**Hand-over after the visit: robot car kit for a rental firm**

The customer rents teaching robots to schools and colleges. They want an omnidirectional lidar robot car kit: a small car that drives off in any direction without turning first, and maps the room with a laser scanner. Their present units come back scuffed and cracked with worn wheels, and a whole unit is often lost to one broken piece.

What they need:

- 500 kits a year.
- A payload of 1.5 kg, with its middle up to 80 mm from the car's.
- 0.5 m/s in every direction with that payload, until the battery is flat. It must also climb the schools' 1 in 12 ramps.
- 1.4 hours' running at an average of 20 W, from an 11.1 V lithium pack. It is charged in the car by their 12.6 V, 1 A chargers (barrel plug 5.5 x 2.5 mm).
- It fits the pocket in their transport case, 350 x 350 x 220 mm, and weighs no more than 2.2 kg empty.
- 12 mm of clearance under everything but the wheels, for cable covers.
- The scanner sees all round, to 10 m at least. Pupils stand about, so laser class 1 to IEC 60825-1.
- It carries the computer their courses run on: 85 x 56 mm, four M2.5 holes on 58 x 49 mm, 5 V, 2.5 A.
- Dry classrooms, 10 to 35 °C, hard floors and short carpet.
- A tutor changes a worn wheel on site in five minutes with a cross-head screwdriver.
- Tutors add small sensors of their own and want free places to fix them.

They will pay about 700 dollars a kit. Broken pieces must be cheap to replace one at a time, and there is little money for tooling. Processes and suppliers are ours to choose.

# The design

**What the ramp and the payload ask**

1. *Work from the heaviest car.* The brief allows 2.2 + 1.5 = 3.7 kg, or 36 N. A 1 in 12 ramp takes 3.0 N. I allow 5% of the weight for rolling, another 1.8 N, so the car needs 4.8 N of push in any direction.

**Moving any way on a floor that isn't flat**

2. *Three omni wheels, 120 degrees apart.* Four mecanum wheels would also fit the 350 mm pocket. But four wheels on a stiff plate rock on an uneven floor, and the one that lifts stops steering. A fourth motor, bracket and wheel also add about 0.28 kg to an estimated 1.9 kg, which uses up the mass limit. Three wheels always touch.

3. *Wheel middles 155 mm from the car's middle.* The car is then 315 x 296 mm. With the payload 80 mm toward one wheel, that wheel carries 7.2 + 14.7 x 157.5 / 232.5 = 17 N. The ramp adds about 1 N. I design each wheel for 20 N.

**Decks that can be replaced one at a time**

4. *Three flat decks on brass posts.* A moulded shell would look neater, but its tool doesn't pay at 500 a year and one crack scraps it. The base plate (250 x 250 x 4) carries drives, battery, computer and motor controller. The middle deck (170 x 106 x 3) carries the sensor board, and the top deck (94 x 94 x 3) the scanner.

5. *Milled polycarbonate.* Laser-cut acrylic would cost less, but it can crack in a drop, and its splinters cut. Aluminium 2 mm thick weighs about the same (329 g against 293 g for the base), but a hard knock leaves it bent, where polycarbonate springs back. At a bracket's inner screws the bending is 20 x (161 - 98) = 1,260 N mm. A strip only 100 mm wide, less two holes, then sees 5 MPa, about twice that at a hole's edge; polycarbonate bears about 14 for long periods.

6. *Post lengths follow what stands between the decks.*
   - The controller overhangs the battery, whose crossed straps reach 23.5 mm, so it stands on 25 mm posts.
   - Its power jack ends 35.6 mm above the base plate. A 35 mm deck post would foul it, so the posts are 40.
   - The scanner's motor hangs 19.5 mm under its base, so the scanner's posts are 22.

**Wheels that roll without a bump and come off with one screw**

7. *58 mm wheels, two rows of five rollers.* An 18.2 mm tread covers 2 x asin(9.1/29) = 36.6 degrees. Two rows set 36 degrees apart therefore keep a tread on the floor all the way round. The arms between the rollers end 1.2 mm inside the tread circle.

8. *TPU treads moulded over nylon cores, on bought hardened pins.* A 2 mm pin across a 19.5 mm gap sees 20 x 19.5 / 4 = 98 N mm, or 124 MPa. Hardened, it bears over 1,500, which leaves room for knocks.

9. *A five-sided hub drives both rows.* Its corners stand a quarter pitch off the arms. The second row is the first turned over, and it falls into the half-pitch stagger in every seating. One set of mouldings serves both. An M4 end screw clamps the rows, so a wheel change is one cross-head screw.

**Enough torque on the ramp, enough speed on a flat battery**

10. *Bought 12 V gear motors, 30:1, with encoders.* The worst-placed wheel gives two thirds of the push, 3.2 N, and 0.3 N more when the payload sits off-centre: 3.5 x 0.029 = 0.10 N m, against 0.12 rated. With 10:1 the same motor is rated at 0.04 and fails. With 50:1 it reaches only 0.45 m/s at 9 V, even unloaded. The 6 mm shaft sees 20 x 27 = 540 N mm at the edge of its bush, about 25 MPa, where even mild steel endures 100.

11. *The gearbox sits with its shaft low.* Its middle is 7 mm above the axle, so the bracket ends 16 mm over the floor. The other way up, that would be 2 mm.

12. *Bent steel brackets, 2 mm.* At the outer screws, 20 x 40 = 800 N mm gives 36 MPa; the steel yields at 140 or more.

**Seeing the whole room**

13. *A bought, calibrated scanner on top.* Making our own means aligning laser and lens on every unit, which the price doesn't allow. Its beam runs 184.5 mm up, above everything else on the car. Its drive gives 5 mN m at the turret, which brings the 70 g turret to 10 turns a second in about half a second before drag.

**Power and leads**

14. *Three 18650 cells, 3.5 Ah, with a fuse in each lead.* Aged to 80%, 2.6 Ah cells would run the car for only 0.8 x 2.6 x 11.1 / 20 = 1.15 h. Three stalled motors draw 5.65 A and the full 5 V supply 1.7 A. The total of 7.35 A lies only 2% under the 7.5 A fuse and stays within the pack's 10 A. The charging lead has 3 A.

15. *Ribbons and USB leads plug in at both ends.* The motor ribbons drop through one slot in the base plate, 16 x 15 mm, which passes the 13.9 mm plugs at their lower ends. The scanner's ribbon runs down outside the top deck to the sensor board. The charging lead drops through a notch in the left edge, lined with grommet strip, to a socket under the plate. Round the outside it would stand 6.5 mm proud and take the knocks; the notch keeps it 4 mm inside.

16. *A red stop button at the right edge.* The main switch has a small lever under the middle deck, too hidden for a quick stop. The button's 24 mm head stands clear of the decks and the wheels. Pushed, it latches and cuts the supply of all three motors, while computer and scanner stay on. Pulled out again, it doesn't start the car: the controller waits for a new start command.

**Making**

- Decks: milled from masked polycarbonate sheet, without tooling.
- Motor and socket brackets: laser-cut from one steel sheet, bent once, zinc-plated.
- Hubs: turned, five flats milled, tapped.
- Carriers, cores and treads: injection moulded. 15,000 rollers a year pay for small tools.
- Scanner posts: turned aluminium with an 8 mm foot, which spreads the screw's pull on the deck.
- Circuit boards: etched and assembled.
- Bought: gear motors, scanner, computer, battery, stop button, grommet strip, posts, pins, plugs, screws. Machine screws in posts, gearboxes and hubs have a nylon patch, because liquid lockers craze polycarbonate.

**Assembly and service**

1. The notch's lining, stop button, posts, battery, straps, fuse holders and socket bracket go on the base plate.
2. Motor brackets follow, while a driver still reaches their screws.
3. Each motor slides in from the middle and takes six screws from outside.
4. Hubs, wheel rows and end screws.
5. Computer, controller and their plugs.
6. Middle deck with the sensor board, on four screws.
7. Top deck with the scanner.

The battery charges in place. To change it, the upper decks come off as one once their USB lead is unplugged, and the controller overhangs the pack by 22 mm. The fuse holders and the soldered charging socket come away with the pack.

**Check against the brief**

- Size: met, 315 x 296 x 193 mm of 350 x 350 x 220.
- Mass: met by estimate, 1.9 of 2.2 kg.
- Payload: missed until its size is known. Plate, bracket, shaft and roller pin bear its weight by the stresses above; the gearbox's bush and the pins' seats are to be tested. Free room for it is only round the edge of the base plate. Ask the customer its size: centred 80 mm to the rear, it can be only 2 x (80 - 55) = 50 mm deep before it meets the main switch, and the motor ribbons loop through the left of that room. Two bracket screws stand 6 mm proud there, so it needs spacers too.
- Speed: met by calculation, about 0.66 m/s loaded on the level at 9 V, against 0.5.
- Ramp: torque met, 0.10 of 0.12 N m. Grip is to be tested.
- Short carpet: not shown. Its drag is to be measured: above 13% of the weight the car falls under 0.5 m/s on the level at 9 V, and above 7% a ramp overloads the motors. Either calls for stronger ones.
- Running time: met by calculation. A new pack's rated 38.9 Wh / 20 W = 1.94 h; at 80% it runs 0.8 x 3.5 x 11.1 / 20 = 1.55 h. Whether 1.4 h still holds at 10 °C is to be tested.
- Charging: met, with the given plug and voltage. At 1 A an empty pack takes at least 3.5 h.
- Clearance: to be tested under load. The 16 mm of the unloaded car leaves 4 mm for sag.
- Scanner: range and laser class met on its ratings, 12 m and class 1. It sees all round only if the payload stays below the beam, 118 mm above the base plate; ask its height too.
- Computer: mounting met; its hole pattern is in the base plate. Its supply is open: the scanner draws 0.55 A through it. On top of the 2.5 A that makes 3.05 A, too much for the 3 A outlet and the 2.5 A plug. Ask the customer whether the 2.5 A includes USB devices; if not, the sensor board needs its own feed from a stronger converter. The converter's heat at full load and 35 °C is to be tested.
- Wheel change: one screw; the time is to be tested.
- Fixing points: met. The base plate's spare 3 mm holes take M2.5 screws, and M3 once opened up.
- Price: not costed; kit and spare pieces need quotes before release. Flat decks, shared wheel mouldings and the bought scanner serve it; milled polycarbonate costs more than laser-cut acrylic would.

Weak spots, still open:

- The rear wheel's end screw stands 45 mm outside the plate and takes knocks. It needs a guard unless a knock test clears it.
- Only 0.9 mm of nylon lies between a pin's seat and the arm's tip. If the seats fail their test, the carriers need glass-filled nylon.
- The plate's flex lets a loaded wheel lean by about 1.3 degrees, an estimate still to be tested. Polycarbonate bends about a third more than acrylic, which the clearance test must cover too.
- The main fuse has almost no margin with all three wheels stalled; the motor bridges' current limit must come down.
- The stop button cuts the motors but works no brake; whether the car then holds on a ramp is to be tested. If it rolls, the drives need brakes.

**The payload still needs its size**

Release waits until the customer gives it. If the payload is deeper than 50 mm, the main switch must make room. If it reaches the motor ribbons on the left, they must too, however shallow it is. The model that follows shows neither.

design.py (build123d, millimetres) builds the pieces and their assembly, and ends with product, the parts list, where each made piece names the folder of its shop programs. Its other words: bodies: what moves as one, the first standing still; joins: how the copies of a body hold; joints: a tree, each at 0 in the pose drawn; couples: gears, screws, belts and cables; rolls: how it runs on the floor; cables: drawn only; order: each copy with the way it comes from, and how far; show: about six seconds of the product at work; along: threaded on before the wire is fixed; carries: the load of its use; yearly: how many are made in a year; spec: the ratings, loads, sizes and flows of such a product; drives: what moves each axis; tools: tool points with their payload. Part 1 of 3:

FILE: design.py
"""Three-wheel omnidirectional lidar car: three polycarbonate decks, three geared omni wheels and a belt-driven laser scanner."""
import math
from functools import cache

from build123d import *


UP = (Align.CENTER, Align.CENTER, Align.MIN)
DOWN = (Align.CENTER, Align.CENTER, Align.MAX)
DRAFT = 1.5  # the mouldings' usual draft, in degrees
LEAN = math.tan(math.radians(DRAFT))
ROOT = 0.6  # radius at the foot of their main walls
PITCH = {2: 0.4, 2.5: 0.45, 3: 0.5, 4: 0.7}  # ISO metric coarse
CLEAR = {2: 2.4, 2.5: 2.9, 3: 3.4, 4: 4.5}  # ISO 273 clearance holes, medium
PILOT = {2.2: 1.75}  # for thread-forming screws in plastic


def mirrored(*points):
    """Each point in all four quarters."""
    return [(sx * x, sy * y) for x, y in points for sx, sy in ((1, 1), (-1, 1), (-1, -1), (1, -1))]


def turned(point, angle):
    c, s = math.cos(math.radians(angle)), math.sin(math.radians(angle))
    return (point[0] * c - point[1] * s, point[0] * s + point[1] * c)


def shifted(points, by):
    return [(x + by[0], y + by[1]) for x, y in points]


# ---- Omni wheel
WHEEL_D = 58
WHEEL_ANGLES = {"rear": 270, "right": 30, "left": 150}
WHEEL_TURNS = {"rear": 0, "right": 20, "left": -20}
WHEEL_R = 155  # middle of the robot to the middle of a wheel
ROW_GAP = 12  # row to row
ROLLERS = 5  # in a row
ROLLER_D, ROLLER_L = 12, 19
ROLLER_PLAY = 0.25  # at each end
TREAD_L = 18.2  # the core's ends stand proud as thrust faces
CORE_D, CORE_RIB_D, CORE_RIB_L = 6, 7, 3
PIN_D, PIN_L, PIN_PLAY = 2, 23.8, 0.25  # DIN 5402 needle roller
PIN_R = (WHEEL_D - ROLLER_D) / 2
ROLLER_ANGLES = [(k + 0.5) * 360 / ROLLERS for k in range(ROLLERS)]
ARM_R, CARRIER_T = 27.8, 4.5  # arm tips, which stay off the floor when the loaded wheel leans and its tread gives; one half carrier
CARRIER_WALL = 1.8
CARRIER_BOSS_D = 15
CARRIER_POCKET = [(7, 4.2), (12.2, 7.9), (18.5, 1), (18.5, -1), (12.2, -7.9), (7, -4.2)]  # coring under each arm
ARM_SCREW_R, ARM_SCREW_Z, ARM_SCREW_BORE = 23, 2.1, 4.6
HUB_D, HUB_COLLAR, HUB_FLAT_R, HUB_PLAY = 15, 9.5, 4.5, 0.1  # one flat for each roller drives both rows, so every seating is alike
HUB_CORNER_AT = 90  # a quarter pitch off an arm, so that the row which is turned over stands half a pitch on
HUB_L = HUB_COLLAR + ROW_GAP + 2 * CARRIER_T - 0.5  # ends short, so that the end screw clamps the rows
HUB_BORE_L, HUB_THREAD_L, HUB_CORE_D = 15, 12, 3.3
HUB_SET_Z, HUB_SET_L, HUB_CHAMFER = 5, 5, 0.5
HUB_WASHER_T, SPRING_WASHER_D, SPRING_WASHER_T, SPRING_WASHER_B = 1, 7.6, 0.9, 1.5  # ISO 7093 and DIN 127 B
HUB_NECK_D = 2 * HUB_FLAT_R / math.cos(math.pi / ROLLERS)  # over the pentagon's corners

# ---- Gear motor, 37 mm spur gearbox
MOTOR_FACE_R = 128  # middle of the robot to the gearbox's front
GEARBOX_D, GEARBOX_L, GEARBOX_OFF = 37, 22, 7
GEARBOX_SCREWS = shifted([turned((31 / 2, 0), 60 * k) for k in range(6)], (0, GEARBOX_OFF))  # M3 on a 31 circle
SHAFT_D, SHAFT_FLAT, SHAFT_L, SHAFT_FLAT_L = 6, 5.5, 21, 12
BOSS_D, BOSS_H = 12, 6
CAN_D, CAN_L = 33, 31
MODULE, MOTOR_TEETH, FIRST_TEETH, PINION_TEETH, GEAR_TEETH = 0.5, 11, 26, 12, 28  # 30 : 1
GEAR_W, PINION_W, GEAR_PIN_D = 3, 4, 3
GEAR_Z = [-19.5, -16.2, -12.4, -9.1]  # rear faces of the four wheels
STAGE_A, FIRST_A = MODULE * (PINION_TEETH + GEAR_TEETH) / 2, MODULE * (MOTOR_TEETH + FIRST_TEETH) / 2
GEAR_PIN_Y = (STAGE_A**2 - FIRST_A**2 + GEARBOX_OFF**2) / (2 * GEARBOX_OFF)
GEAR_PIN = (math.sqrt(STAGE_A**2 - GEAR_PIN_Y**2), GEAR_PIN_Y)
GEARBOX_POST_D, GEARBOX_POST_R, GEARBOX_POST_ANGLES = 4, 14.5, (30, 125, 220)  # on the side that the gears leave free
ENCODER_Z, ENCODER_SOCKET_Y = -GEARBOX_L - CAN_L - 2, 11
AXLE_Z = WHEEL_D / 2

# ---- Motor bracket
BRACKET_W, BRACKET_T = 40, 2
BRACKET_BEND_R = 1.5
BRACKET_ROWS, BRACKET_SPAN = (98, 121), 29  # its screws: from the middle of the robot, and across
BRACKET_END_R = 92
BRACKET_NOTCH_R, BRACKET_NOTCH_W, BRACKET_CORNER = 94, 13, 3  # clears a deck post's screw

# ---- Plates
BASE_W, BASE_CORNER = 250, 5
BASE_T, BASE_Z = 4, 62
BASE_TOP = BASE_Z + BASE_T
SPARE_D = 3
SPARE_HOLES = mirrored((117.5, 120.5), (94.5, 120.5), (117.5, 91.5), (94.5, 91.5), (100.5, 121), (121, 100.5), (83.5, 104), (104, 83.5), (87, 87))
SPARE_HOLES += [(43.5, 106), (-43.5, 106), (-58.5, -98.5), (-15, -64.5)]
BRACKET_HOLES = [turned((r, side * BRACKET_SPAN / 2), a) for a in WHEEL_ANGLES.values() for r in BRACKET_ROWS for side in (-1, 1)]
RIBBON_SLOT, RIBBON_SLOT_AT = (16, 15, 3), (-31, -29.5)  # width, length, corner
NOTCH_W, NOTCH_L, NOTCH_Y = 12, 12, 28  # in the left edge, for the charging lead
STRIP_WALL, STRIP_LIP = 1, 2  # the grommet strip that lines it
DECK_T = 3
LOWER_POST_L, UPPER_POST_L, BOARD_POST_L, SPACER_L = 40, 30, 25, 10
MIDDLE_W, MIDDLE_L, MIDDLE_CORNER = 170, 106, 2
MIDDLE_Z = BASE_TOP + LOWER_POST_L
MIDDLE_TOP = MIDDLE_Z + DECK_T
LOWER_POSTS = mirrored((80.5, 49))
MIDDLE_SPARE = [(side * 75, y) for side in (-1, 1) for y in (13, -48)]
TOP_W, TOP_CORNER = 94, 6
TOP_Z = MIDDLE_TOP + UPPER_POST_L
TOP_TOP = TOP_Z + DECK_T
UPPER_POSTS = mirrored((42, 42))
# The top deck's slots start and end so far from the middle: across the robot, or along a diagonal.
EDGE_SLOT_W, EDGE_SLOT_Y, EDGE_SLOT_END = 4, 42, 32
CORNER_SLOT_W, CORNER_SLOT_END = 3, 56.5
REAR_EDGE_SLOT_START = 12
FRONT_EDGE_SLOT_START, FRONT_CORNER_SLOT_START, REAR_CORNER_SLOT_START = 25, 34.5, 45.5  # clear of the scanner's feet
SCANNER_HOLE = 2.7  # ISO 273 close fit for M2.5: four round holes locate the scanner
DECK_WASHER_D, DECK_WASHER_T = 8, 0.8  # DIN 9021

# ---- Scanner, a bought Slamtec RPLIDAR A1; heights count from the top of its posts
SCANNER_POST_D, SCANNER_POST_L, SCANNER_POST_THREAD = 6, 22, 7
SCANNER_FOOT_D, SCANNER_FOOT_H, SCANNER_POST_CHAMFER = 8, 2, 0.3  # the foot spreads the screw's pull on the deck
SCANNER_Z = TOP_TOP + SCANNER_POST_L
SCANNER_EAR, SCANNER_EAR_R = (28, -28), 4.2
SCANNER_POSTS = [(20, 42), (-20, 42), (-SCANNER_EAR[0], SCANNER_EAR[1]), SCANNER_EAR]  # RPLIDAR A1 pattern, M2.5
NOSE_Y, NOSE_R, FLANK_R = 43, 19, 80
TURRET_D = 70
SCANNER_H, SCANNER_WALL = 5, 2
WELL_R, WELL_WALL, WELL_FLOOR = 28, 1.5, -1
WELL_UNDER = WELL_FLOOR - SCANNER_WALL
BEARING_BORE, BEARING_D, BEARING_W, BEARING_Z = 25, 37, 7, 2  # 6805, shielded and lightly oiled
BEARING_TOP = BEARING_Z + BEARING_W
SEAT_TIGHT, SPIGOT_TIGHT = 0.08, 0.04  # of the turret's seat and the pulley; of the inner ring, which stands still
CIRCLIP_T, CIRCLIP_GROOVE, CIRCLIP_SLOT, CIRCLIP_EDGE = 1.2, 23.9, 1.3, 1.7  # DIN 471, 25 x 1.2
CIRCLIP_LUG, CIRCLIP_LUG_W, CIRCLIP_B, CIRCLIP_GAP, CIRCLIP_HOLE = 4.4, 4, 3, 4.2, 2
TEETH, TOOTH_R, TOOTH_T, TOOTH_TOP, INDEX_AT = 15, 24, 1.3, 4, 282  # each half a pitch wide, the index a quarter
COIL_D, COIL_BORE, COIL_H = 19.6, 14, 9
EYE_D, COIL_LEAD_Y = 5, -8.5  # the data beam's hole; where the coil's leads leave it
COIL_WINDOW, COIL_WINDOW_Y = (7, 5.5, 1), -6.5  # passes the coil's JST PH plug, 5.9 x 4
SPIN_MOTOR_Y, SPIN_SCREW_X = 46, 12
SPIN_MOTOR_D, SPIN_MOTOR_L, SPIN_BOSS_D, SPIN_SHAFT_D, SPIN_SHAFT_L = 32, 19.5, 6.5, 2, 10.5
SPIN_SCREW_Z, SPIN_SCREW_BORE = 2, 4.6
BELT_D, BELT_Z, BELT_SMALL, BELT_LARGE = 2, 8.5, 16, 63  # cord; its middle on pulley and turret
PULLEY_D, PULLEY_H, PULLEY_DISH_D, PULLEY_HUB_D = 18, 6, 11.5, 5
PULLEY_WEB, PULLEY_FLANGE = 1.6, 2.3  # web's thickness; middle to a flange's outer corner
TURRET_WALL, TURRET_TOP, TURRET_RIM_Z, TURRET_RIM_R = 1.8, 11.5, 6, 28.8
TURRET_FLOOR = TURRET_TOP - TURRET_WALL
TURRET_EYE_D, TURRET_SHOULDER, TURRET_LIP = 34.4, 1.6, 1.5
CAP_SCREWS = [turned((28, 0), a) for a in (45, 135, 270)]  # from above, and unevenly spaced, so that cap and board fit one way only
CAP_SCREW_L, CAP_WELL_D, CAP_WELL_H, CAP_WELL_WALL = 16, 6, 5, 1.2  # wells sink their heads
GATE_WINDOW = (5.5, 7)
RANGER_D, RANGER_Z = 62, 13
KEEPER_D, KEEPER_H, KEEPER_CHAMFER = BEARING_D - 0.2, RANGER_Z - BEARING_TOP, 0.3
CAP_Z = TURRET_TOP + 0.2  # its rim stays clear, so that its bosses clamp the ranging board
CAP_H, CAP_EDGE, CAP_RING_D, CAP_BOSS_D = 17.3, 1.5, 29.5, 5
BEAM_Z, LASER_X, LENS_X, LASER_WINDOW, LENS_WINDOW = 20.5, -14, 12, 8, 11
OPTICS_FRONT, OPTICS_L, OPTICS_SEAT, LIGHT_WAY_D = -13.6, 17, 6, 7  # the holder; depth of the barrels' seats; bore from lens to image sensor
TOE_IN = 2.5  # of laser and lens each: their axes cross 0.3 m out

# ---- Boards, battery and plugs
BOARD_T, BOARD_CORNER = 1.6, 2
BOARD_HOLE = {2.2: 2.4, 2.5: 2.7, 3: 3.2}
CONTROLLER_W, CONTROLLER_L, CONTROLLER_AT = 86, 60, (-33, -22)
CONTROLLER_HOLES = mirrored((39, 26))
CONTROLLER_Z = BASE_TOP + BOARD_POST_L
# A socket's place on its board: x and y of its mouth, and its turn from facing -y.
MOTOR_SOCKETS = [(-26 + 19 * k, -33, 0) for k in range(3)]
POWER_JACK, COMMAND_SOCKET, OUTLET_SOCKET, MAIN_SWITCH = (-43.5, -14.9, 270), (-43.5, 3, 270), (44, 2, 90), (29.5, -28.5, 0)
JACK_LEGS = [(0, 12, 0, 3), (0, 6, 0, 2.3), (-4.5, 5, 90, 2.5), (4.5, 5, 90, 2.5)]  # CUI PJ-063: slots from the mouth, their turn and length
JACK_PEG, OUTLET_LEGS, SWITCH_LEGS = [(0, 3)], [(-6.57, 10.29), (6.57, 10.29)], [(-4.1, 2.3), (4.1, 2.3)]
SENSOR_OUTLINE = [(49, -37), (49, 30), (-38, 30), (-38, -14), (-16, -14), (-16, -37)]
SENSOR_HOLES = [(45, 26), (-22, 26), (-34, -10), (30, -33)]
SENSOR_Z = MIDDLE_TOP + SPACER_L
SENSOR_SOCKET, SENSOR_USB, LAMP_AT = (50.5, -26.5, 90), (-16.5, -28, 270), (-33, 23)
SCANNER_BOARD_W, SCANNER_BOARD_L, SCANNER_BOARD_AT, SCANNER_BOARD_TOP = 44, 34, (0, -3), -13
SCANNER_BOARD_HOLES, SCANNER_BOARD_SCREW_L = [(-17, -15), (17, -15), (-17, 9)], 6.5
SCANNER_SOCKET, SPIN_SOCKET, COIL_SOCKET = (22, 3, 90), (0, 14, 180), (0, -20, 0)
COMPUTER_L, COMPUTER_W, COMPUTER_AT = 85, 56, (76, -50.5)  # its corner by the power socket
COMPUTER_HOLES = [(3.5 + x, 3.5 + y) for x in (0, 58) for y in (0, 49)]  # Raspberry Pi pattern, M2.5
COMPUTER_Z = BASE_TOP + SPACER_L
COMPUTER_POWER, COMPUTER_USB, USB_STOREY = (10.6, -1, 0), [(87, 29, 90), (87, 47, 90)], 8.3
BATTERY_W, BATTERY_L, BATTERY_H, BATTERY_AT = 56, 68, 19, (-28, 20)
STRAP_W, STRAP_T, STRAP_SLOT = 20, 1.5, (24, 3.5)
STRAP_SLOTS = shifted([(side * (BATTERY_W + STRAP_T) / 2, 0) for side in (-1, 1)], BATTERY_AT)
END_STRAP_SLOTS = shifted([(0, side * (BATTERY_L + STRAP_T) / 2) for side in (-1, 1)], BATTERY_AT)
LEAD_D, LEAD_Z = 3, BATTERY_H / 2  # the battery's coaxial leads, 2 x 0.75 mm2
FUSE_HOLDER_L, FUSE_HOLDER_W, FUSE_HOLDER_H, FUSE_TAB_W, FUSE_TAB_T, FUSE_TAB_Y = 18, 9, 16, 8, 2.5, 10
FUSE_BODY, FUSE_BLADE, FUSE_PITCH, FUSE_SUNK = (10.9, 3.8, 8.8), (2.8, 0.8, 7.5), 8.1, 3  # mini blade fuse, ISO 8820-3 type F
FUSE_X, MAIN_FUSE_Y, CHARGE_FUSE_Y = -70, 32, 42
FUSE_SCREWS = [(FUSE_X, MAIN_FUSE_Y - FUSE_TAB_Y), (FUSE_X, CHARGE_FUSE_Y + FUSE_TAB_Y)]
CHARGE_AT, CHARGE_DROP = (-83, -25), 16  # back of the bracket's web; the socket's axis under the plate
CHARGE_NECK, CHARGE_FLATS, CHARGE_L, CHARGE_FLANGE_D, CHARGE_FLANGE_H = 12, 11, 14, 13.8, 2  # panel socket 5.5 x 2.5, M12 x 1
CHARGE_MOUTH, CHARGE_DEEP, CHARGE_PIN, CHARGE_NUT_AF, CHARGE_NUT_H = 6.3, 10, 2.45, 14, 4.3
CHARGE_TAG, CHARGE_TAG_PITCH, CHARGE_PLAY, CHARGE_SLIT = (2.2, 0.4, 4.5), 4, 0.3, 3.5
SOCKET_BRACKET_W, SOCKET_BRACKET_L, SOCKET_BRACKET_LOW, SOCKET_BRACKET_SPAN, SOCKET_BRACKET_ROW = 32, 17, 11, 21, 11
SOCKET_SCREWS = shifted([(side * SOCKET_BRACKET_SPAN / 2, SOCKET_BRACKET_ROW) for side in (-1, 1)], CHARGE_AT)
XH = {"pitch": 2.5, "ends": 4.9, "high": 6.1, "deep": 7, "pins": 9.2}  # JST XH, side entry
PH = {"pitch": 2, "ends": 3.9, "high": 4.8, "deep": 6, "pins": 6.25}  # JST PH, side entry
SERIES = {"XH": XH, "PH": PH}
SOCKET_WALL, PLUG_OUT = 0.8, 2.5
PLUG_TIGHT = 0.04  # every plug is this much wider than its socket
USB_A, USB_A_Z = (12, 4.5, 9), 3.6  # USB 2.0 type A shell: width, height, depth in the socket; its middle above the board
MICRO_B, MICRO_B_Z = (6.85, 1.8, 4.5), 1.4  # USB micro-B
BARREL_D, BARREL_L, BARREL_Z = 5.5, 9.5, 5  # DC plug 5.5 x 2.5
USB_PLUG_L, BRAIDED_PLUG_L, SUPPLY_PLUG_L, SHORT_PLUG_L, POWER_PLUG_L = 38, 31, 28, 15, 35.5
SWITCH_TRAVEL, SWITCH_LEVER = 2, 4
STOP_AT, STOP_SOCKET = (108, 8), (43.5, -14, 90)  # the stop button on the base plate; its socket on the controller
STOP_NECK, STOP_L, STOP_FLANGE_D, STOP_FLANGE_H, STOP_NUT_AF, STOP_NUT_H = 16, 22, 20, 3, 19, 4  # M16 x 1
STOP_HEAD_D, STOP_HEAD_H, STOP_STEM_D, STOP_STEM_L, STOP_TRAVEL = 24, 9, 8, 12, 3
STOP_TAG, STOP_TAG_PITCH = (0.5, 2.2, 4.5), 5
STOP_LEAD_HOLE, STOP_LEAD_AT = 8, (15, -36)  # passes the plug on its wires

CONTROLLER_POSTS = shifted(CONTROLLER_HOLES, CONTROLLER_AT)
COMPUTER_POSTS = shifted([turned(p, 90) for p in COMPUTER_HOLES], COMPUTER_AT)


# ================================================================ Plates, brackets and posts
def make_base_plate():
    with BuildPart() as plate:
        with BuildSketch():
            RectangleRounded(BASE_W, BASE_W, BASE_CORNER)
            with Locations(RIBBON_SLOT_AT):
                RectangleRounded(*RIBBON_SLOT, mode=Mode.SUBTRACT)
            with Locations((-BASE_W / 2, NOTCH_Y)):
                SlotOverall(2 * NOTCH_L, NOTCH_W, mode=Mode.SUBTRACT)
            with Locations(*STRAP_SLOTS):
                SlotOverall(*STRAP_SLOT, rotation=90, mode=Mode.SUBTRACT)
            with Locations(*END_STRAP_SLOTS):
                SlotOverall(*STRAP_SLOT, mode=Mode.SUBTRACT)
            for d, places in base_holes():
                with Locations(*places):
                    Circle(d / 2, mode=Mode.SUBTRACT)
        extrude(amount=BASE_T)
    return plate.part


def base_holes():
    return [(SPARE_D, SPARE_HOLES), (CLEAR[3], BRACKET_HOLES + SOCKET_SCREWS + FUSE_SCREWS + LOWER_POSTS + CONTROLLER_POSTS), (CLEAR[2.5], COMPUTER_POSTS),
            (STOP_NECK + 0.3, [STOP_AT]), (STOP_LEAD_HOLE, [STOP_LEAD_AT])]


def make_middle_deck():
    with BuildPart() as deck:
        with BuildSketch():
            RectangleRounded(MIDDLE_W, MIDDLE_L, MIDDLE_CORNER)
            for d, places in ((SPARE_D, MIDDLE_SPARE), (CLEAR[3], LOWER_POSTS + UPPER_POSTS), (CLEAR[2.5], SENSOR_HOLES)):
                with Locations(*places):
                    Circle(d / 2, mode=Mode.SUBTRACT)
        extrude(amount=DECK_T)
    return deck.part


def make_top_deck():
    with BuildPart() as deck:
        with BuildSketch():
            RectangleRounded(TOP_W, TOP_W, TOP_CORNER)
            with Locations(*UPPER_POSTS):
                Circle(CLEAR[3] / 2, mode=Mode.SUBTRACT)
            with Locations(*SCANNER_POSTS):
                Circle(SCANNER_HOLE / 2, mode=Mode.SUBTRACT)
            for y, start in ((EDGE_SLOT_Y, FRONT_EDGE_SLOT_START), (-EDGE_SLOT_Y, REAR_EDGE_SLOT_START)):
                with Locations(*[(side * (start + EDGE_SLOT_END) / 2, y) for side in (-1, 1)]):
                    SlotOverall(EDGE_SLOT_END - start, EDGE_SLOT_W, mode=Mode.SUBTRACT)
            for angle, start in ((45, FRONT_CORNER_SLOT_START), (225, REAR_CORNER_SLOT_START)):
                with PolarLocations((start + CORNER_SLOT_END) / 2, 2, angle, 180):
                    SlotOverall(CORNER_SLOT_END - start, CORNER_SLOT_W, mode=Mode.SUBTRACT)
        extrude(amount=DECK_T)
    return deck.part


def make_motor_bracket():
    """Origin on the axle at the gearbox's front; z runs out along the axle, y up."""
    top, inner = BASE_Z - AXLE_Z, BRACKET_END_R - MOTOR_FACE_R
    under, r = top - BRACKET_T, BRACKET_BEND_R
    with BuildPart() as bracket:
        with BuildSketch():  # the web, round about the gearbox
            with Locations((0, GEARBOX_OFF)):
                Circle(BRACKET_W / 2)
                Rectangle(BRACKET_W, under - r - GEARBOX_OFF, align=(Align.CENTER, Align.MIN))
            Circle((BOSS_D + 0.4) / 2, mode=Mode.SUBTRACT)
            with Locations(*GEARBOX_SCREWS):
                Circle(CLEAR[3] / 2, mode=Mode.SUBTRACT)
        extrude(amount=BRACKET_T)
        revolve(bracket.faces().sort_by(Axis.Y)[-1], Axis((0, under - r, -r), (-1, 0, 0)), 90)  # the bend
        with BuildSketch(Plane.XZ.offset(-top)) as foot:
            with Locations((0, inner)):
                Rectangle(BRACKET_W, -r - inner, align=(Align.CENTER, Align.MIN))
                SlotCenterToCenter(2 * (BRACKET_NOTCH_R - BRACKET_END_R), BRACKET_NOTCH_W, rotation=90, mode=Mode.SUBTRACT)
            fillet([v for v in foot.vertices().group_by(Axis.Y)[0] if abs(v.X) > BRACKET_NOTCH_W], BRACKET_CORNER)
            with Locations(*[(side * BRACKET_SPAN / 2, row - MOTOR_FACE_R) for side in (-1, 1) for row in BRACKET_ROWS]):
                Circle(CLEAR[3] / 2, mode=Mode.SUBTRACT)
        extrude(amount=BRACKET_T)
    return bracket.part


def make_socket_bracket():
    """Origin in the middle of the socket's hole, on the web's back; z runs out toward the plug, y up."""
    under, r = CHARGE_DROP - BRACKET_T, BRACKET_BEND_R
    with BuildPart() as bracket:
        with BuildSketch() as web:
            with Locations((0, under - r)):
                Rectangle(SOCKET_BRACKET_W, under - r + SOCKET_BRACKET_LOW, align=(Align.CENTER, Align.MAX))
            fillet(web.vertices().group_by(Axis.Y)[0], BRACKET_CORNER)
            with BuildSketch(mode=Mode.PRIVATE) as hole:  # its flats keep the socket from turning
                Circle((CHARGE_NECK + CHARGE_PLAY) / 2)
                Rectangle(2 * CHARGE_NECK, CHARGE_FLATS + CHARGE_PLAY, mode=Mode.INTERSECT)
            add(hole.sketch, mode=Mode.SUBTRACT)
            Rectangle(CHARGE_SLIT, SOCKET_BRACKET_LOW, align=(Align.CENTER, Align.MAX), mode=Mode.SUBTRACT)  # lets the soldered lead in
        extrude(amount=BRACKET_T)
        revolve(bracket.faces().sort_by(Axis.Y)[-1], Axis((0, under - r, -r), (-1, 0, 0)), 90)  # the bend
        with BuildSketch(Plane.XZ.offset(-CHARGE_DROP)) as foot:
            with Locations((0, -SOCKET_BRACKET_L)):
                Rectangle(SOCKET_BRACKET_W, SOCKET_BRACKET_L - r, align=(Align.CENTER, Align.MIN))
            fillet(foot.vertices().group_by(Axis.Y)[0], BRACKET_CORNER)
            with Locations(*[(side * SOCKET_BRACKET_SPAN / 2, -SOCKET_BRACKET_ROW) for side in (-1, 1)]):
                Circle(CLEAR[3] / 2, mode=Mode.SUBTRACT)
        extrude(amount=BRACKET_T)
    return bracket.part


def make_scanner_post():
    core = 2.5 - PITCH[2.5]
    with BuildPart() as post:
        Cylinder(SCANNER_FOOT_D / 2, SCANNER_FOOT_H, align=UP)
        Cylinder(SCANNER_POST_D / 2, SCANNER_POST_L, align=UP)
        rims = post.edges().filter_by(GeomType.CIRCLE).sort_by(Axis.Z)
        chamfer([rims[0], rims[-1]], SCANNER_POST_CHAMFER)
        Cylinder(core / 2, SCANNER_POST_L, align=UP, mode=Mode.SUBTRACT)
        with Locations((0, 0, 0), (0, 0, SCANNER_POST_L - SCANNER_POST_THREAD)):
            Cylinder(2.5 / 2, SCANNER_POST_THREAD, align=UP, mode=Mode.SUBTRACT)  # M2.5
        chamfer([e for e in post.edges().filter_by(GeomType.CIRCLE) if e.radius < 2 and abs(e.center().Z - SCANNER_POST_L / 2) > SCANNER_POST_L / 2 - 1], 0.15)
    return post.part


# ================================================================ Omni wheel
def make_hub():
    """The collar's free end on z = 0; the set screw comes from -x."""
    cone = (SHAFT_D - HUB_CORE_D) / 2 / math.tan(math.radians(59))
    with BuildPart() as hub:
        with BuildSketch(Plane.XZ):
            c, bore, neck = HUB_CHAMFER, SHAFT_D / 2, HUB_NECK_D / 2
            Polygon((bore + c, 0), (HUB_D / 2 - c, 0), (HUB_D / 2, c), (HUB_D / 2, HUB_COLLAR), (neck, HUB_COLLAR), (neck, HUB_L - 2 * c),
                    (neck - 2 * c, HUB_L), (2.2, HUB_L), (2, HUB_L - 0.2), (2, HUB_L - HUB_THREAD_L), (HUB_CORE_D / 2, HUB_L - HUB_THREAD_L),
                    (HUB_CORE_D / 2, HUB_BORE_L + cone), (bore, HUB_BORE_L), (bore, c), align=None)
        revolve(axis=Axis.Z)
        with BuildSketch(Plane.XY.offset(HUB_COLLAR)):
            Circle(HUB_D)
            RegularPolygon(HUB_FLAT_R, ROLLERS, major_radius=False, rotation=HUB_CORNER_AT, mode=Mode.SUBTRACT)
        extrude(amount=HUB_L, mode=Mode.SUBTRACT)
        with BuildSketch(Plane.YZ):
            with Locations((0, HUB_SET_Z)):
                Circle(4 / 2)  # M4
        extrude(amount=-HUB_D, mode=Mode.SUBTRACT)
    return hub.part


def roller_room():
    """The gap for one roller, which lies along y on the +x side."""
    with BuildPart() as room:
        for z in (-1, ROW_GAP / 2):
            grow = z * LEAN
            half, floor = ROLLER_L / 2 + ROLLER_PLAY + grow, PIN_R - ROLLER_D / 2 - 0.6 - grow
            with BuildSketch(Plane.XY.offset(z)):
                with BuildLine():
                    Polyline((floor + 1.4, half), (WHEEL_D / 2 + 2, half), (WHEEL_D / 2 + 2, -half), (floor + 1.4, -half))
                    ThreePointArc((floor + 1.4, -half), (floor, 0), (floor + 1.4, half))
                make_face()
        loft(ruled=True)
    return room.part


def arm_coring():
    with BuildPart() as coring:
        with BuildSketch():
            Polygon(*CARRIER_POCKET[::-1], align=None)
        extrude(amount=CARRIER_T - CARRIER_WALL, taper=DRAFT)
        fillet(coring.edges() - coring.faces().sort_by(Axis.Z)[0].edges(), ROOT)
    return coring.part


def pin_seats():
    with BuildPart() as seats:
        with PolarLocations(PIN_R, ROLLERS, ROLLER_ANGLES[0]):
            Cylinder(PIN_D / 2, PIN_L + 0.5, rotation=(90, 0, 0))
    return seats.part


def carrier(inner):
    """Half of a roller row. The halves meet on z = 0; an arm points along +x."""
    with BuildPart() as half:
        with BuildSketch(Plane.XZ):
            with BuildLine():
                Polyline((ARM_R - CARRIER_T, CARRIER_T), (0, CARRIER_T), (0, 0), (ARM_R, 0))
                RadiusArc((ARM_R, 0), (ARM_R - CARRIER_T, CARRIER_T), -CARRIER_T)
            make_face()
        revolve(axis=Axis.Z)
        with PolarLocations(0, ROLLERS, ROLLER_ANGLES[0]):
            add(roller_room(), mode=Mode.SUBTRACT)
        if inner:  # this boss meets the other row's
            with BuildSketch(Plane.XY.offset(CARRIER_T)):
                Circle(CARRIER_BOSS_D / 2)
            extrude(amount=ROW_GAP / 2 - CARRIER_T, taper=10)
        with PolarLocations(0, ROLLERS):
            add(arm_coring(), mode=Mode.SUBTRACT)
        with BuildSketch():  # the outer half lies turned over, about an arm
            RegularPolygon(HUB_FLAT_R + HUB_PLAY, ROLLERS, major_radius=False, rotation=HUB_CORNER_AT if inner else -HUB_CORNER_AT)
        extrude(amount=ROW_GAP, taper=-0.6, mode=Mode.SUBTRACT)
        add(pin_seats(), mode=Mode.SUBTRACT)
        with PolarLocations(ARM_SCREW_R, ROLLERS):
            Cylinder((CLEAR[2] if inner else PILOT[2.2]) / 2, CARRIER_T, align=UP, mode=Mode.SUBTRACT)
            if inner:
                with Locations((0, 0, ARM_SCREW_Z)):
                    Cone(ARM_SCREW_BORE / 2, ARM_SCREW_BORE / 2 + 3 * LEAN, 3, align=UP, mode=Mode.SUBTRACT)
    return half.part


def make_inner_carrier():
    return carrier(True)


def make_outer_carrier():
    return carrier(False)


def core_outline(length):
    """The roller core's outside from end to end: drafted from the middle, with a rib that keys the tread."""
    half = [(CORE_RIB_D / 2 - 0.1, CORE_RIB_L / 2), (CORE_D / 2, CORE_RIB_L / 2), (CORE_D / 2 - (length - CORE_RIB_L) / 2 * LEAN, length / 2)]
    return [(r, -z) for r, z in half[::-1]] + [(CORE_RIB_D / 2, 0)] + half


def make_roller_core():
    bore = (PIN_D + PIN_PLAY) / 2
    mouth = [(bore + 0.4, ROLLER_L / 2), (bore + 0.1, ROLLER_L / 2 - 0.3)]  # the bore is drafted from the middle too
    with BuildPart() as core:
        with BuildSketch(Plane.XZ):
            Polygon(*core_outline(ROLLER_L), *mouth, (bore, 0), *[(r, -z) for r, z in mouth[::-1]], align=None)
        revolve(axis=Axis.Z)
    return core.part


def make_roller_tread():
    """Its crown is a piece of the wheel's circle."""
    end = math.sqrt((WHEEL_D / 2) ** 2 - (TREAD_L / 2) ** 2) - PIN_R
    with BuildPart() as tread:
        with BuildSketch(Plane.XZ):
            with BuildLine():
                Polyline((end, -TREAD_L / 2), *core_outline(TREAD_L), (end, TREAD_L / 2))
                ThreePointArc((end, TREAD_L / 2), (ROLLER_D / 2, 0), (end, -TREAD_L / 2))
            make_face()
        revolve(axis=Axis.Z)
    return tread.part


# ================================================================ Circuit boards, bare
def make_controller_board():
    with BuildPart() as board:
        with BuildSketch():
            RectangleRounded(CONTROLLER_W, CONTROLLER_L, BOARD_CORNER)
            with Locations(*CONTROLLER_HOLES):
                Circle(BOARD_HOLE[3] / 2, mode=Mode.SUBTRACT)
            with Locations(Location(POWER_JACK[:2], POWER_JACK[2])):
                for x, y, turn, length in JACK_LEGS:
                    with Locations((x, y)):
                        SlotOverall(length, 1, rotation=turn, mode=Mode.SUBTRACT)
            for mouth, legs, d in ((POWER_JACK, JACK_PEG, 1.6), (OUTLET_SOCKET, OUTLET_LEGS, 2.3), (MAIN_SWITCH, SWITCH_LEGS, 1.5)):
                with Locations(*shifted([turned(leg, mouth[2]) for leg in legs], mouth)):
                    Circle(d / 2, mode=Mode.SUBTRACT)
        extrude(amount=BOARD_T)
    return board.part


def make_sensor_board():
    with BuildPart() as board:
        with BuildSketch() as outline:
            Polygon(*SENSOR_OUTLINE, align=None)
            fillet(outline.vertices(), BOARD_CORNER)
            with Locations(*SENSOR_HOLES):
                Circle(BOARD_HOLE[2.5] / 2, mode=Mode.SUBTRACT)
        extrude(amount=BOARD_T)
    return board.part


# ================================================================ Bought: fasteners
@cache
def make_screw(d, length):
    """Pan head with a cross recess: ISO 7045, or thread-forming at 2.2."""
    head, high = {2: (4, 1.6), 2.2: (4.2, 1.8), 2.5: (5, 2.1), 3: (5.6, 2.4), 4: (8, 3.1)}[d]
    tip, point = (0.1 * d, 0.8 * d) if d in PILOT else (0.38 * d, 0.12 * d)
    with BuildPart() as screw:
        with BuildSketch(Plane.XZ):
            with BuildLine():
                Polyline((0.3 * head, high), (0, high), (0, -length), (tip, -length), (d / 2, point - length), (d / 2, 0), (head / 2, 0), (head / 2, 0.45 * high))
                TangentArc((head / 2, 0.45 * high), (0.3 * head, high), tangent=(0, 1))
            make_face()
        revolve(axis=Axis.Z)
        with BuildSketch(Plane.XY.offset(high)):
            Rectangle(0.52 * head, 0.13 * head)
            Rectangle(0.13 * head, 0.52 * head)
        extrude(amount=-0.55 * high, mode=Mode.SUBTRACT)
    return screw.part


def make_set_screw():
    with BuildPart() as screw:
        Cylinder(2, HUB_SET_L, align=DOWN)
        chamfer(screw.edges().sort_by(Axis.Z)[0], 0.45)
        with BuildSketch():
            RegularPolygon(1, 6, major_radius=False)
        extrude(amount=-2, mode=Mode.SUBTRACT)
    return screw.part


def hexagon(af, length, bore, depth):
    """A nut or a standoff, with a thread of that depth in each end."""
    with BuildPart() as part:
        Cylinder(0.59 * af, length, align=UP)
        chamfer(part.edges().filter_by(GeomType.CIRCLE), 0.08 * af)
        with BuildSketch():
            RegularPolygon(af / 2, 6, major_radius=False, rotation=30)
        extrude(amount=length, mode=Mode.INTERSECT)
        with Locations((0, 0, 0), (0, 0, length - depth)):
            Cylinder(bore / 2, depth, align=UP, mode=Mode.SUBTRACT)
    return part.part


def make_lock_nut():
    """ISO 10511 M3: a hexagon, and a collar round the nylon ring."""
    d, af, high = 3, 5.5, 4
    with BuildPart() as nut:
        add(hexagon(af, 0.8 * d, d, 0.4 * d))
        with Locations((0, 0, 0.8 * d)):
            Cone(0.47 * af, 0.4 * af, high - 0.8 * d, align=UP)
        Cylinder(d / 2, high, align=UP, mode=Mode.SUBTRACT)
    return nut.part


def make_standoff(d, length):
    return hexagon({2.5: 5, 3: 5.5}[d], length, d, min(8, length / 2))


def ring(bore, outside, high):
    with BuildPart() as part:
        Cylinder(outside / 2, high, align=UP)
        Cylinder(bore / 2, high, align=UP, mode=Mode.SUBTRACT)
    return part.part


def make_spring_washer():
    r = SPRING_WASHER_D / 2
    with BuildPart() as washer:
        add(ring(SPRING_WASHER_D - 2 * SPRING_WASHER_B, SPRING_WASHER_D, SPRING_WASHER_T))
        with Locations(Location((r, 0, SPRING_WASHER_T / 2), (30, 0, 0))):  # the slanting split
            Box(r, 0.12 * SPRING_WASHER_B + 0.1, 4 * SPRING_WASHER_T, mode=Mode.SUBTRACT)
    return washer.part


def make_circlip():
    """Sprung into its groove, its gap at -y."""
    inner, across = CIRCLIP_GROOVE / 2, (CIRCLIP_GAP + CIRCLIP_LUG_W) / 2
    down = math.sqrt((inner + CIRCLIP_LUG - CIRCLIP_HOLE) ** 2 - across**2)
    with BuildPart() as clip:
        with BuildSketch() as flat:
            with Locations((0, 0.2 * CIRCLIP_B)):
                Circle(inner + 0.8 * CIRCLIP_B)
            with Locations((-across, -0.6 * inner), (across, -0.6 * inner)):
                Rectangle(CIRCLIP_LUG_W, inner + CIRCLIP_LUG, align=(Align.CENTER, Align.MAX))
            Circle(inner + CIRCLIP_LUG, mode=Mode.INTERSECT)
            Circle(inner, mode=Mode.SUBTRACT)
            Rectangle(CIRCLIP_GAP, inner + 2 * CIRCLIP_LUG, align=(Align.CENTER, Align.MAX), mode=Mode.SUBTRACT)
            fillet(flat.vertices(), 0.15 * CIRCLIP_B)
            with Locations((-across, -down), (across, -down)):
                Circle(CIRCLIP_HOLE / 2, mode=Mode.SUBTRACT)  # for the pliers
        extrude(amount=CIRCLIP_T)
    return clip.part


def make_roller_pin():
    with BuildPart() as pin:
        Cylinder(PIN_D / 2, PIN_L, align=UP)
        chamfer(pin.edges().filter_by(GeomType.CIRCLE), 0.2)
    return pin.part


# ================================================================ Bought: gear motor; its gears are drawn as their pitch cylinders
def pitch_r(teeth):
    return MODULE * teeth / 2 - 0.05


def make_gearbox_case():
    with BuildPart() as case:
        with Locations((0, GEARBOX_OFF)):
            Cylinder(GEARBOX_D / 2, GEARBOX_L, align=DOWN)
            with Locations((0, 0, -4)):
                Cylinder(GEARBOX_D / 2 - 1, GEARBOX_L - 6, align=DOWN, mode=Mode.SUBTRACT)  # two end plates and a sleeve
            with Locations((0, 0, -GEARBOX_L)):
                Cylinder(3.5, 2, align=UP, mode=Mode.SUBTRACT)  # the motor's pinion comes through
            with Locations(*[turned((GEARBOX_POST_R, 0), a) for a in GEARBOX_POST_ANGLES]):
                Cylinder(GEARBOX_POST_D / 2, GEARBOX_L, align=DOWN)  # posts between the plates
        with Locations(GEAR_PIN):
            Cylinder(GEAR_PIN_D / 2, GEARBOX_L, align=DOWN)
            Cylinder(2.2, -(GEAR_Z[2] + GEAR_W + PINION_W + 0.1), align=DOWN)  # spacers
        with Locations((*GEAR_PIN, -GEARBOX_L)):
            Cylinder(2.2, GEARBOX_L + GEAR_Z[0] - 0.1, align=UP)
        with Locations((0, 0, -GEARBOX_L)):
            Cylinder(2.2, GEARBOX_L + GEAR_Z[1] - 0.1, align=UP)
        Cylinder(GEAR_PIN_D / 2 + 0.02, GEARBOX_L - 1, align=DOWN, mode=Mode.SUBTRACT)
        Cylinder(BOSS_D / 2, BOSS_H, align=UP)
        Cylinder(4.5, 2 * BOSS_H, mode=Mode.SUBTRACT)
        with Locations(*GEARBOX_SCREWS):
            Cylinder(3 / 2, 3.8, align=DOWN, mode=Mode.SUBTRACT)
    return case.part


def make_output_bush():
    with BuildPart() as bush:
        with Locations((0, 0, BOSS_H)):
            Cylinder(4.5, BOSS_H - (GEAR_Z[3] + PINION_W + 0.1), align=DOWN)
            Cylinder(SHAFT_D / 2 + 0.01, GEARBOX_L, align=DOWN, mode=Mode.SUBTRACT)
    return bush.part


def make_output_shaft():
    """Its flat faces -x."""
    with BuildPart() as shaft:
        with Locations((0, 0, GEAR_Z[3])):
            Cylinder(SHAFT_D / 2 - 0.01, SHAFT_L - GEAR_Z[3], align=UP)
            chamfer(shaft.edges().sort_by(Axis.Z)[-1], 0.5)
            Cylinder(pitch_r(GEAR_TEETH), PINION_W, align=UP)
            Cylinder(GEAR_PIN_D / 2, GEARBOX_L + GEAR_Z[3] - 1.2, align=DOWN)
        with Locations((SHAFT_D / 2 - SHAFT_FLAT, 0, SHAFT_L)):
            Box(SHAFT_D, SHAFT_D, SHAFT_FLAT_L, align=(Align.MAX, Align.CENTER, Align.MAX), mode=Mode.SUBTRACT)
    return shaft.part


def make_compound_gear(teeth):
    with BuildPart() as gear:
        Cylinder(pitch_r(teeth), GEAR_W, align=UP)
        Cylinder(pitch_r(PINION_TEETH), GEAR_W + PINION_W, align=UP)
        Cylinder(GEAR_PIN_D / 2 + 0.02, GEAR_W + PINION_W, align=UP, mode=Mode.SUBTRACT)
    return gear.part


def make_motor_can():
    """Steel can with its magnets, brush cap and two bushes; its front on z = 0."""
    r = CAN_D / 2
    with BuildPart() as can:
        with BuildSketch(Plane.XZ):
            Polygon((1.02, 0), (1.02, -3.5), (3.5, -3.5), (3.5, -1), (r - 1, -1), (r - 1, -5), (12, -5), (12, -24), (r - 1, -24), (r - 1, 2 - CAN_L), (3.5, 2 - CAN_L),
                    (3.5, 3 - CAN_L), (1.02, 3 - CAN_L), (1.02, -CAN_L - 1), (4, -CAN_L - 1), (4, -CAN_L), (r - 1, -CAN_L), (r, 1 - CAN_L), (r, -1), (r - 1, 0), align=None)
        revolve(axis=Axis.Z)
        with Locations((-12, 0, -CAN_L), (12, 0, -CAN_L)):
            Box(0.5, 3, 2, align=DOWN)  # terminals, soldered to the encoder board
    return can.part


def make_motor_rotor():
    """Pinion, shaft, armature and commutator, placed as the can."""
    with BuildPart() as rotor:
        with Locations((0, 0, GEARBOX_L + GEAR_Z[0] + GEAR_W)):
            Cylinder(pitch_r(MOTOR_TEETH), GEAR_W + 1, align=DOWN)
        with Locations((0, 0, 2)):
            Cylinder(1, CAN_L + 10, align=DOWN)
        with Locations((0, 0, -3.6)):
            Cylinder(3, CAN_L - 6.7, align=DOWN)
        with Locations((0, 0, -6)):
            Cylinder(11.6, 17, align=DOWN)
            with PolarLocations(9, 3):
                Box(7, 2.5, 17, align=DOWN, mode=Mode.SUBTRACT)  # winding slots
    return rotor.part


def make_encoder_board():
    """Its front on z = 0; two Hall sensors stand beside the magnet."""
    with BuildPart() as board:
        Cylinder(CAN_D / 2 - 0.5, BOARD_T, align=DOWN)
        Cylinder(2, BOARD_T, align=DOWN, mode=Mode.SUBTRACT)
        with Locations((0, 0, -BOARD_T)):
            with PolarLocations(8.5, 2, 225, 180):
                Box(1.5, 4, 4.5, align=DOWN)
    return board.part


# ================================================================ Bought: the scanner, complete and calibrated
def scanner_outline(inset=0):
    """A circle under the turret, two ears behind, and flanks that sweep forward to the nose."""
    main, nose, ear, flank = TURRET_D / 2 - inset, NOSE_R - inset, SCANNER_EAR_R - inset, FLANK_R - inset
    y = ((flank - main) ** 2 + NOSE_Y**2 - (flank - nose) ** 2) / (2 * NOSE_Y)
    x = -math.sqrt((flank - main) ** 2 - y**2)
    to_nose, to_main = math.degrees(math.atan2(NOSE_Y - y, -x)), math.degrees(math.atan2(-y, -x))
    spread = math.degrees(math.acos((main - ear) / math.hypot(*SCANNER_EAR)))
    with BuildSketch() as outline:
        with BuildLine():
            CenterArc((0, NOSE_Y), nose, to_nose, 90 - to_nose)
            CenterArc((x, y), flank, to_main, to_nose - to_main)
            side = CenterArc((0, 0), main, spread - 45, to_main + 45 - spread)
            corner = CenterArc(SCANNER_EAR, ear, -45 - spread, 2 * spread)
            back = CenterArc((0, 0), main, -90, 45 - spread)
            Line(side @ 0, corner @ 1)
            Line(corner @ 0, back @ 1)
            mirror(about=Plane.YZ)
        make_face()
    face = outline.sketch.face()
    return face if face.normal_at().Z > 0 else -face


def bearing_spigot():
    """Shoulder and seat for the inner ring, and the circlip's groove."""
    bore, seat, floor = BEARING_BORE / 2, (BEARING_BORE + SPIGOT_TIGHT) / 2, CIRCLIP_GROOVE / 2
    land = BEARING_TOP + CIRCLIP_SLOT
    groove = [(seat, BEARING_TOP), (floor, BEARING_TOP), (floor, land), (seat, land)]
    with BuildPart() as spigot:
        with BuildSketch(Plane.XZ):
            Polygon((bore - 2.15, WELL_FLOOR), (bore + 1.5, WELL_FLOOR), (bore + 1.4, BEARING_Z), (seat, BEARING_Z), *groove,
                    (seat, land + CIRCLIP_EDGE), (seat - 0.3, land + CIRCLIP_EDGE + 0.3), (bore - 1.85, land + CIRCLIP_EDGE + 0.3), align=None)
        revolve(axis=Axis.Z)
    return spigot.part


def make_scanner_base():
    under = SCANNER_H - SCANNER_WALL
    spin_screws = [(side * SPIN_SCREW_X, SPIN_MOTOR_Y) for side in (-1, 1)]
    with BuildPart() as base:
        extrude(scanner_outline(), SCANNER_H, taper=DRAFT)
        fillet(base.faces().sort_by(Axis.Z)[-1].edges(), 0.8)
        extrude(scanner_outline(SCANNER_WALL - 0.2), under, taper=DRAFT, mode=Mode.SUBTRACT)
        for d, places in ((6.5, SCANNER_POSTS), (7.6, spin_screws), (SPIN_BOSS_D + 3.2, [(0, SPIN_MOTOR_Y)])):  # bosses for posts and motor
            with Locations(*places):
                Cone(d / 2, d / 2 + under * LEAN, under, align=UP)
        with Locations((0, 0, WELL_UNDER)):  # the well under the turret
            Cone(WELL_R + WELL_WALL - 0.2, WELL_R + WELL_WALL, under - WELL_UNDER, align=UP)
        with Locations((0, 0, WELL_FLOOR)):
            Cone(WELL_R - 0.2, WELL_R, SCANNER_H - WELL_FLOOR, align=UP, mode=Mode.SUBTRACT)
            Cone(COIL_BORE / 2 - 0.05, COIL_BORE / 2 - 0.3, 1.5, align=UP)  # centres the coil
            Cone(COIL_BORE / 2 - 1.6, COIL_BORE / 2 - 1.4, 1.5, align=UP, mode=Mode.SUBTRACT)
        with BuildSketch(Plane.XY.offset(WELL_FLOOR)):  # encoder teeth
            wide = 2 * TOOTH_R * math.sin(math.pi / TEETH / 2)
            with PolarLocations(TOOTH_R, TEETH - 1, INDEX_AT + 360 / TEETH, 360 - 360 / TEETH):
                Rectangle(TOOTH_T, wide)
            with PolarLocations(TOOTH_R, 1, INDEX_AT):  # its far edge keeps the pitch
                Rectangle(TOOTH_T, wide / 2, align=(Align.CENTER, Align.MIN))
        extrude(amount=TOOTH_TOP - WELL_FLOOR, taper=DRAFT)
        add(bearing_spigot())
        with Locations(*[(x, y, SCANNER_BOARD_TOP) for x, y in SCANNER_BOARD_HOLES]):
            high = WELL_UNDER - SCANNER_BOARD_TOP
            Cone(2.3, 2.3 + high * LEAN, high, align=UP)
            Cone(PILOT[2.2] / 2 + 0.05, PILOT[2.2] / 2 - 0.05, high - 1, align=UP, mode=Mode.SUBTRACT)
        for d, places in ((CLEAR[2.5], SCANNER_POSTS), (CLEAR[2], spin_screws), (SPIN_SHAFT_D + 2, [(0, SPIN_MOTOR_Y)]), (EYE_D, [(0, 0)])):
            with Locations(*places):
                Cylinder(d / 2, 2 * SCANNER_H, mode=Mode.SUBTRACT)
        with BuildSketch():
            with Locations((0, COIL_WINDOW_Y)):
                RectangleRounded(*COIL_WINDOW)
        extrude(amount=SCANNER_H, both=True, mode=Mode.SUBTRACT)
        for d, places in ((CLEAR[2.5], SCANNER_POSTS), (SPIN_SHAFT_D + 2, [(0, SPIN_MOTOR_Y)])):  # the core's pins are drafted
            with Locations(*places):
                Cone(d / 2 + 0.15, d / 2, SCANNER_H - SCANNER_WALL / 2, align=UP, mode=Mode.SUBTRACT)
        with Locations((0, SPIN_MOTOR_Y)):  # centres the motor by its boss
            Cone(SPIN_BOSS_D / 2 + 0.12, SPIN_BOSS_D / 2 + 0.04, SCANNER_H / 2, align=UP, mode=Mode.SUBTRACT)
        with Locations(*[(x, y, SPIN_SCREW_Z) for x, y in spin_screws]):
            Cone(SPIN_SCREW_BORE / 2, SPIN_SCREW_BORE / 2 + under * LEAN, under, align=UP, mode=Mode.SUBTRACT)
    return base.part

def belt_groove(pitch_d, z, low, high):
    """A round-bottomed groove in a section, from the lower flange's corner to the upper one's."""
    r, middle = 0.525 * BELT_D, pitch_d / 2 + 0.025 * BELT_D
    a, b = turned((r, 0), 262), turned((r, 0), 98)
    with BuildLine() as groove:
        Line(low, (middle + a[0], z + a[1]))
        ThreePointArc((middle + a[0], z + a[1]), (middle - r, z), (middle + b[0], z + b[1]))
        Line((middle + b[0], z + b[1]), high)
    return groove.line


def make_turret_body():
    """The bearing goes in from above, onto a shoulder."""
    seat, rim, lip = (BEARING_D - SEAT_TIGHT) / 2, TURRET_D / 2, TURRET_D / 2 - TURRET_WALL - 0.1
    low, high = (BELT_LARGE / 2 + 1.2, BELT_Z - 1.3), (rim, BELT_Z + 1.6)
    with BuildPart() as body:
        with BuildSketch(Plane.XZ) as section:
            with BuildLine():
                add(belt_groove(BELT_LARGE, BELT_Z, low, high))
                Polyline(high, (rim, TURRET_TOP), (lip, TURRET_TOP), (lip - 0.1, TURRET_TOP + TURRET_LIP - 0.4), (lip - 0.5, TURRET_TOP + TURRET_LIP),
                         (lip - 1.3, TURRET_TOP + TURRET_LIP), (lip - 1.4, TURRET_TOP), (seat + 0.6, TURRET_TOP), (seat + 0.25, TURRET_TOP - 0.4), (seat + 0.2, BEARING_TOP + 0.4),
                         (seat, BEARING_TOP), (seat, BEARING_Z), (TURRET_EYE_D / 2 + 0.05, BEARING_Z), (TURRET_EYE_D / 2, BEARING_Z - TURRET_SHOULDER),
                         (seat + 1.6, BEARING_Z - TURRET_SHOULDER), (seat + 1.8, TURRET_FLOOR), (TURRET_RIM_R - 0.1, TURRET_FLOOR), (TURRET_RIM_R, TURRET_RIM_Z), (low[0], TURRET_RIM_Z), low)
            make_face()
            fillet(section.vertices().filter_by_position(Axis.Y, TURRET_FLOOR - 0.01, TURRET_FLOOR + 0.01).sort_by(Axis.X)[:2], ROOT)
        revolve(axis=Axis.Z)
        with Locations(*[(x, y, RANGER_Z) for x, y in CAP_SCREWS]):  # bosses under the ranging board take the cap's screws
            Cone(CAP_BOSS_D / 2 + 0.4, CAP_BOSS_D / 2 + 0.2, RANGER_Z - TURRET_TOP, align=DOWN)
            Cylinder(CAP_BOSS_D / 2 - 0.2, RANGER_Z - TURRET_RIM_Z, align=DOWN)
            Cylinder(PILOT[2.2] / 2, RANGER_Z - TURRET_RIM_Z - 1, align=DOWN, mode=Mode.SUBTRACT)
        with BuildSketch(Plane.XY.offset(TURRET_FLOOR)):
            with Locations((0, TOOTH_R)):
                RectangleRounded(*GATE_WINDOW, 0.5)
        extrude(amount=TURRET_WALL, taper=-DRAFT, mode=Mode.SUBTRACT)
    return body.part


def make_keeper_ring():
    """Between the bearing's outer ring and the ranging board, so that the turret's seat holds when warmth loosens its fit."""
    with BuildPart() as keeper:
        Cylinder(KEEPER_D / 2, KEEPER_H, align=UP)
        chamfer(keeper.edges().sort_by(Axis.Z)[0], KEEPER_CHAMFER)
        Cylinder(TURRET_EYE_D / 2, KEEPER_H, align=UP, mode=Mode.SUBTRACT)
    return keeper.part


def cap_room():
    r, high = TURRET_D / 2 - TURRET_WALL, CAP_H - TURRET_WALL
    with BuildPart() as room:
        Cone(r, r - high * LEAN / 2, high, align=UP)
        fillet(room.edges().sort_by(Axis.Z)[-1], ROOT)
    return room.part


def sight_line(x):
    """The seat of the laser or the lens; z looks out along its axis."""
    return Pos(x, OPTICS_FRONT + OPTICS_SEAT, BEAM_Z) * Rot(0, 0, -math.copysign(TOE_IN, x)) * Rot(90, 0, 0)


def cap_windows():
    with BuildPart() as windows:
        for x, d in ((LASER_X, LASER_WINDOW), (LENS_X, LENS_WINDOW)):
            with Locations(Pos(0, 0, -CAP_Z) * sight_line(x) * Pos(0, 0, TURRET_D / 4)):
                Cone(d / 2 - 0.2, d / 2 + 0.6, TURRET_D / 2, align=UP)
    return windows.part


def make_turret_cap():
    """Its rim on z = 0; the windows look along -y."""
    foot = RANGER_Z + BOARD_T - CAP_Z
    with BuildPart() as cap:
        Cone(TURRET_D / 2, TURRET_D / 2 - CAP_H * LEAN / 2, CAP_H, align=UP)
        fillet(cap.edges().sort_by(Axis.Z)[-1], CAP_EDGE)
        add(cap_room(), mode=Mode.SUBTRACT)
        add(cap_windows(), mode=Mode.SUBTRACT)
        with BuildSketch(Plane.XZ):  # the ring on the crown
            with Locations((CAP_RING_D / 2, CAP_H)):
                Polygon((-0.25, 0), (-0.1, -0.3), (0.1, -0.3), (0.25, 0), align=None)
        revolve(axis=Axis.Z, mode=Mode.SUBTRACT)
        with Locations(*[(x, y, CAP_H) for x, y in CAP_SCREWS]):  # wells for the screws, and bosses down to the ranging board
            Cylinder(CAP_WELL_D / 2 + CAP_WELL_WALL, CAP_WELL_H + TURRET_WALL, align=DOWN)
            Cone(CAP_BOSS_D / 2 - 0.2, CAP_BOSS_D / 2 + 0.2, CAP_H - foot, align=DOWN)
            Cone(CAP_WELL_D / 2 - CAP_WELL_H * LEAN, CAP_WELL_D / 2, CAP_WELL_H, align=DOWN, mode=Mode.SUBTRACT)
            Cylinder(CLEAR[2] / 2, CAP_H - foot, align=DOWN, mode=Mode.SUBTRACT)
    return cap.part


def make_pulley():
    """The belt's middle on z = 0; the shaft stops on the floor of its blind bore."""
    rim, end, dish, hub, web, bore = PULLEY_D / 2, PULLEY_H / 2, PULLEY_DISH_D / 2, PULLEY_HUB_D / 2, PULLEY_WEB / 2, (SPIN_SHAFT_D - SEAT_TIGHT) / 2
    side, floor = [(rim, 1.3), (rim, PULLEY_FLANGE), (rim - 0.5, end - 0.3), (dish, end - 0.3), (dish - 0.2, web), (hub, web), (hub - 0.2, end)], SPIN_SHAFT_L - BELT_Z
    with BuildPart() as pulley:
        with BuildSketch(Plane.XZ) as section:
            with BuildLine():
                add(belt_groove(BELT_SMALL, 0, (rim, -side[0][1]), side[0]))
                Polyline(*side, (0, end), (0, floor), (bore, floor), (bore, 0.3 - end), (bore + 0.3, -end), *[(r, -z) for r, z in side[::-1]])
            make_face()
            fillet([v for v in section.vertices() if abs(abs(v.Y) - web) < 0.01 and v.X < dish], ROOT)
        revolve(axis=Axis.Z)
    return pulley.part


def make_scanner_board():
    """Drives the motor and the base coil, and receives the turret's data."""
    with BuildPart() as board:
        with BuildSketch():
            with Locations(SCANNER_BOARD_AT):
                RectangleRounded(SCANNER_BOARD_W, SCANNER_BOARD_L, BOARD_CORNER)
            with Locations(*SCANNER_BOARD_HOLES):
                Circle(BOARD_HOLE[2.2] / 2, mode=Mode.SUBTRACT)
        extrude(amount=BOARD_T)
        with Locations((0, 0, BOARD_T)):
            Cylinder(1.5, 5, align=UP)
            with Locations((-10, -3), (8, -8)):
                Box(4, 5, 1.6, align=UP)  # the drivers
    return board.part


def make_spin_motor():
    with BuildPart() as motor:
        Cylinder(SPIN_MOTOR_D / 2, SPIN_MOTOR_L, align=DOWN)
        fillet(motor.edges().filter_by(GeomType.CIRCLE), 0.8)
        Cylinder(SPIN_BOSS_D / 2, 1.5, align=UP)
        with Locations((0, -SPIN_MOTOR_D / 2, 2.5 - SPIN_MOTOR_L)):
            Box(6, 2, 3)  # its leads leave here
        Cylinder(SPIN_SHAFT_D / 2 + 0.02, 2 * (SPIN_MOTOR_L - 2), mode=Mode.SUBTRACT)
        with Locations((-SPIN_SCREW_X, 0), (SPIN_SCREW_X, 0)):
            Cylinder(2 / 2, 3, align=DOWN, mode=Mode.SUBTRACT)
    return motor.part


def make_spin_shaft():
    with BuildPart() as shaft:
        with Locations((0, 0, SPIN_SHAFT_L)):
            Cylinder(SPIN_SHAFT_D / 2, SPIN_SHAFT_L + SPIN_MOTOR_L - 2.1, align=DOWN)
        chamfer(shaft.edges().sort_by(Axis.Z)[-1], 0.2)
        with BuildSketch(Plane.XY.offset(SPIN_SHAFT_L)):  # straight knurl
            with PolarLocations(SPIN_SHAFT_D / 2, 10):
                Rectangle(0.2, 0.2, rotation=45)
        extrude(amount=-PULLEY_H * 2 / 3, mode=Mode.SUBTRACT)
    return shaft.part


def make_belt():
    large, small = BELT_LARGE / 2, BELT_SMALL / 2
    lean = math.degrees(math.asin((large - small) / SPIN_MOTOR_Y))
    with BuildPart() as belt:
        with BuildLine() as middle:
            front = CenterArc((0, SPIN_MOTOR_Y), small, lean, 180 - 2 * lean)
            back = CenterArc((0, 0), large, 180 - lean, 180 + 2 * lean)
            run = Line(front @ 1, back @ 0)
            Line(back @ 1, front @ 0)
        with BuildSketch(Plane(run @ 0, z_dir=run % 0)):
            Circle(BELT_D / 2)
        sweep(path=middle.wire())
    return belt.part
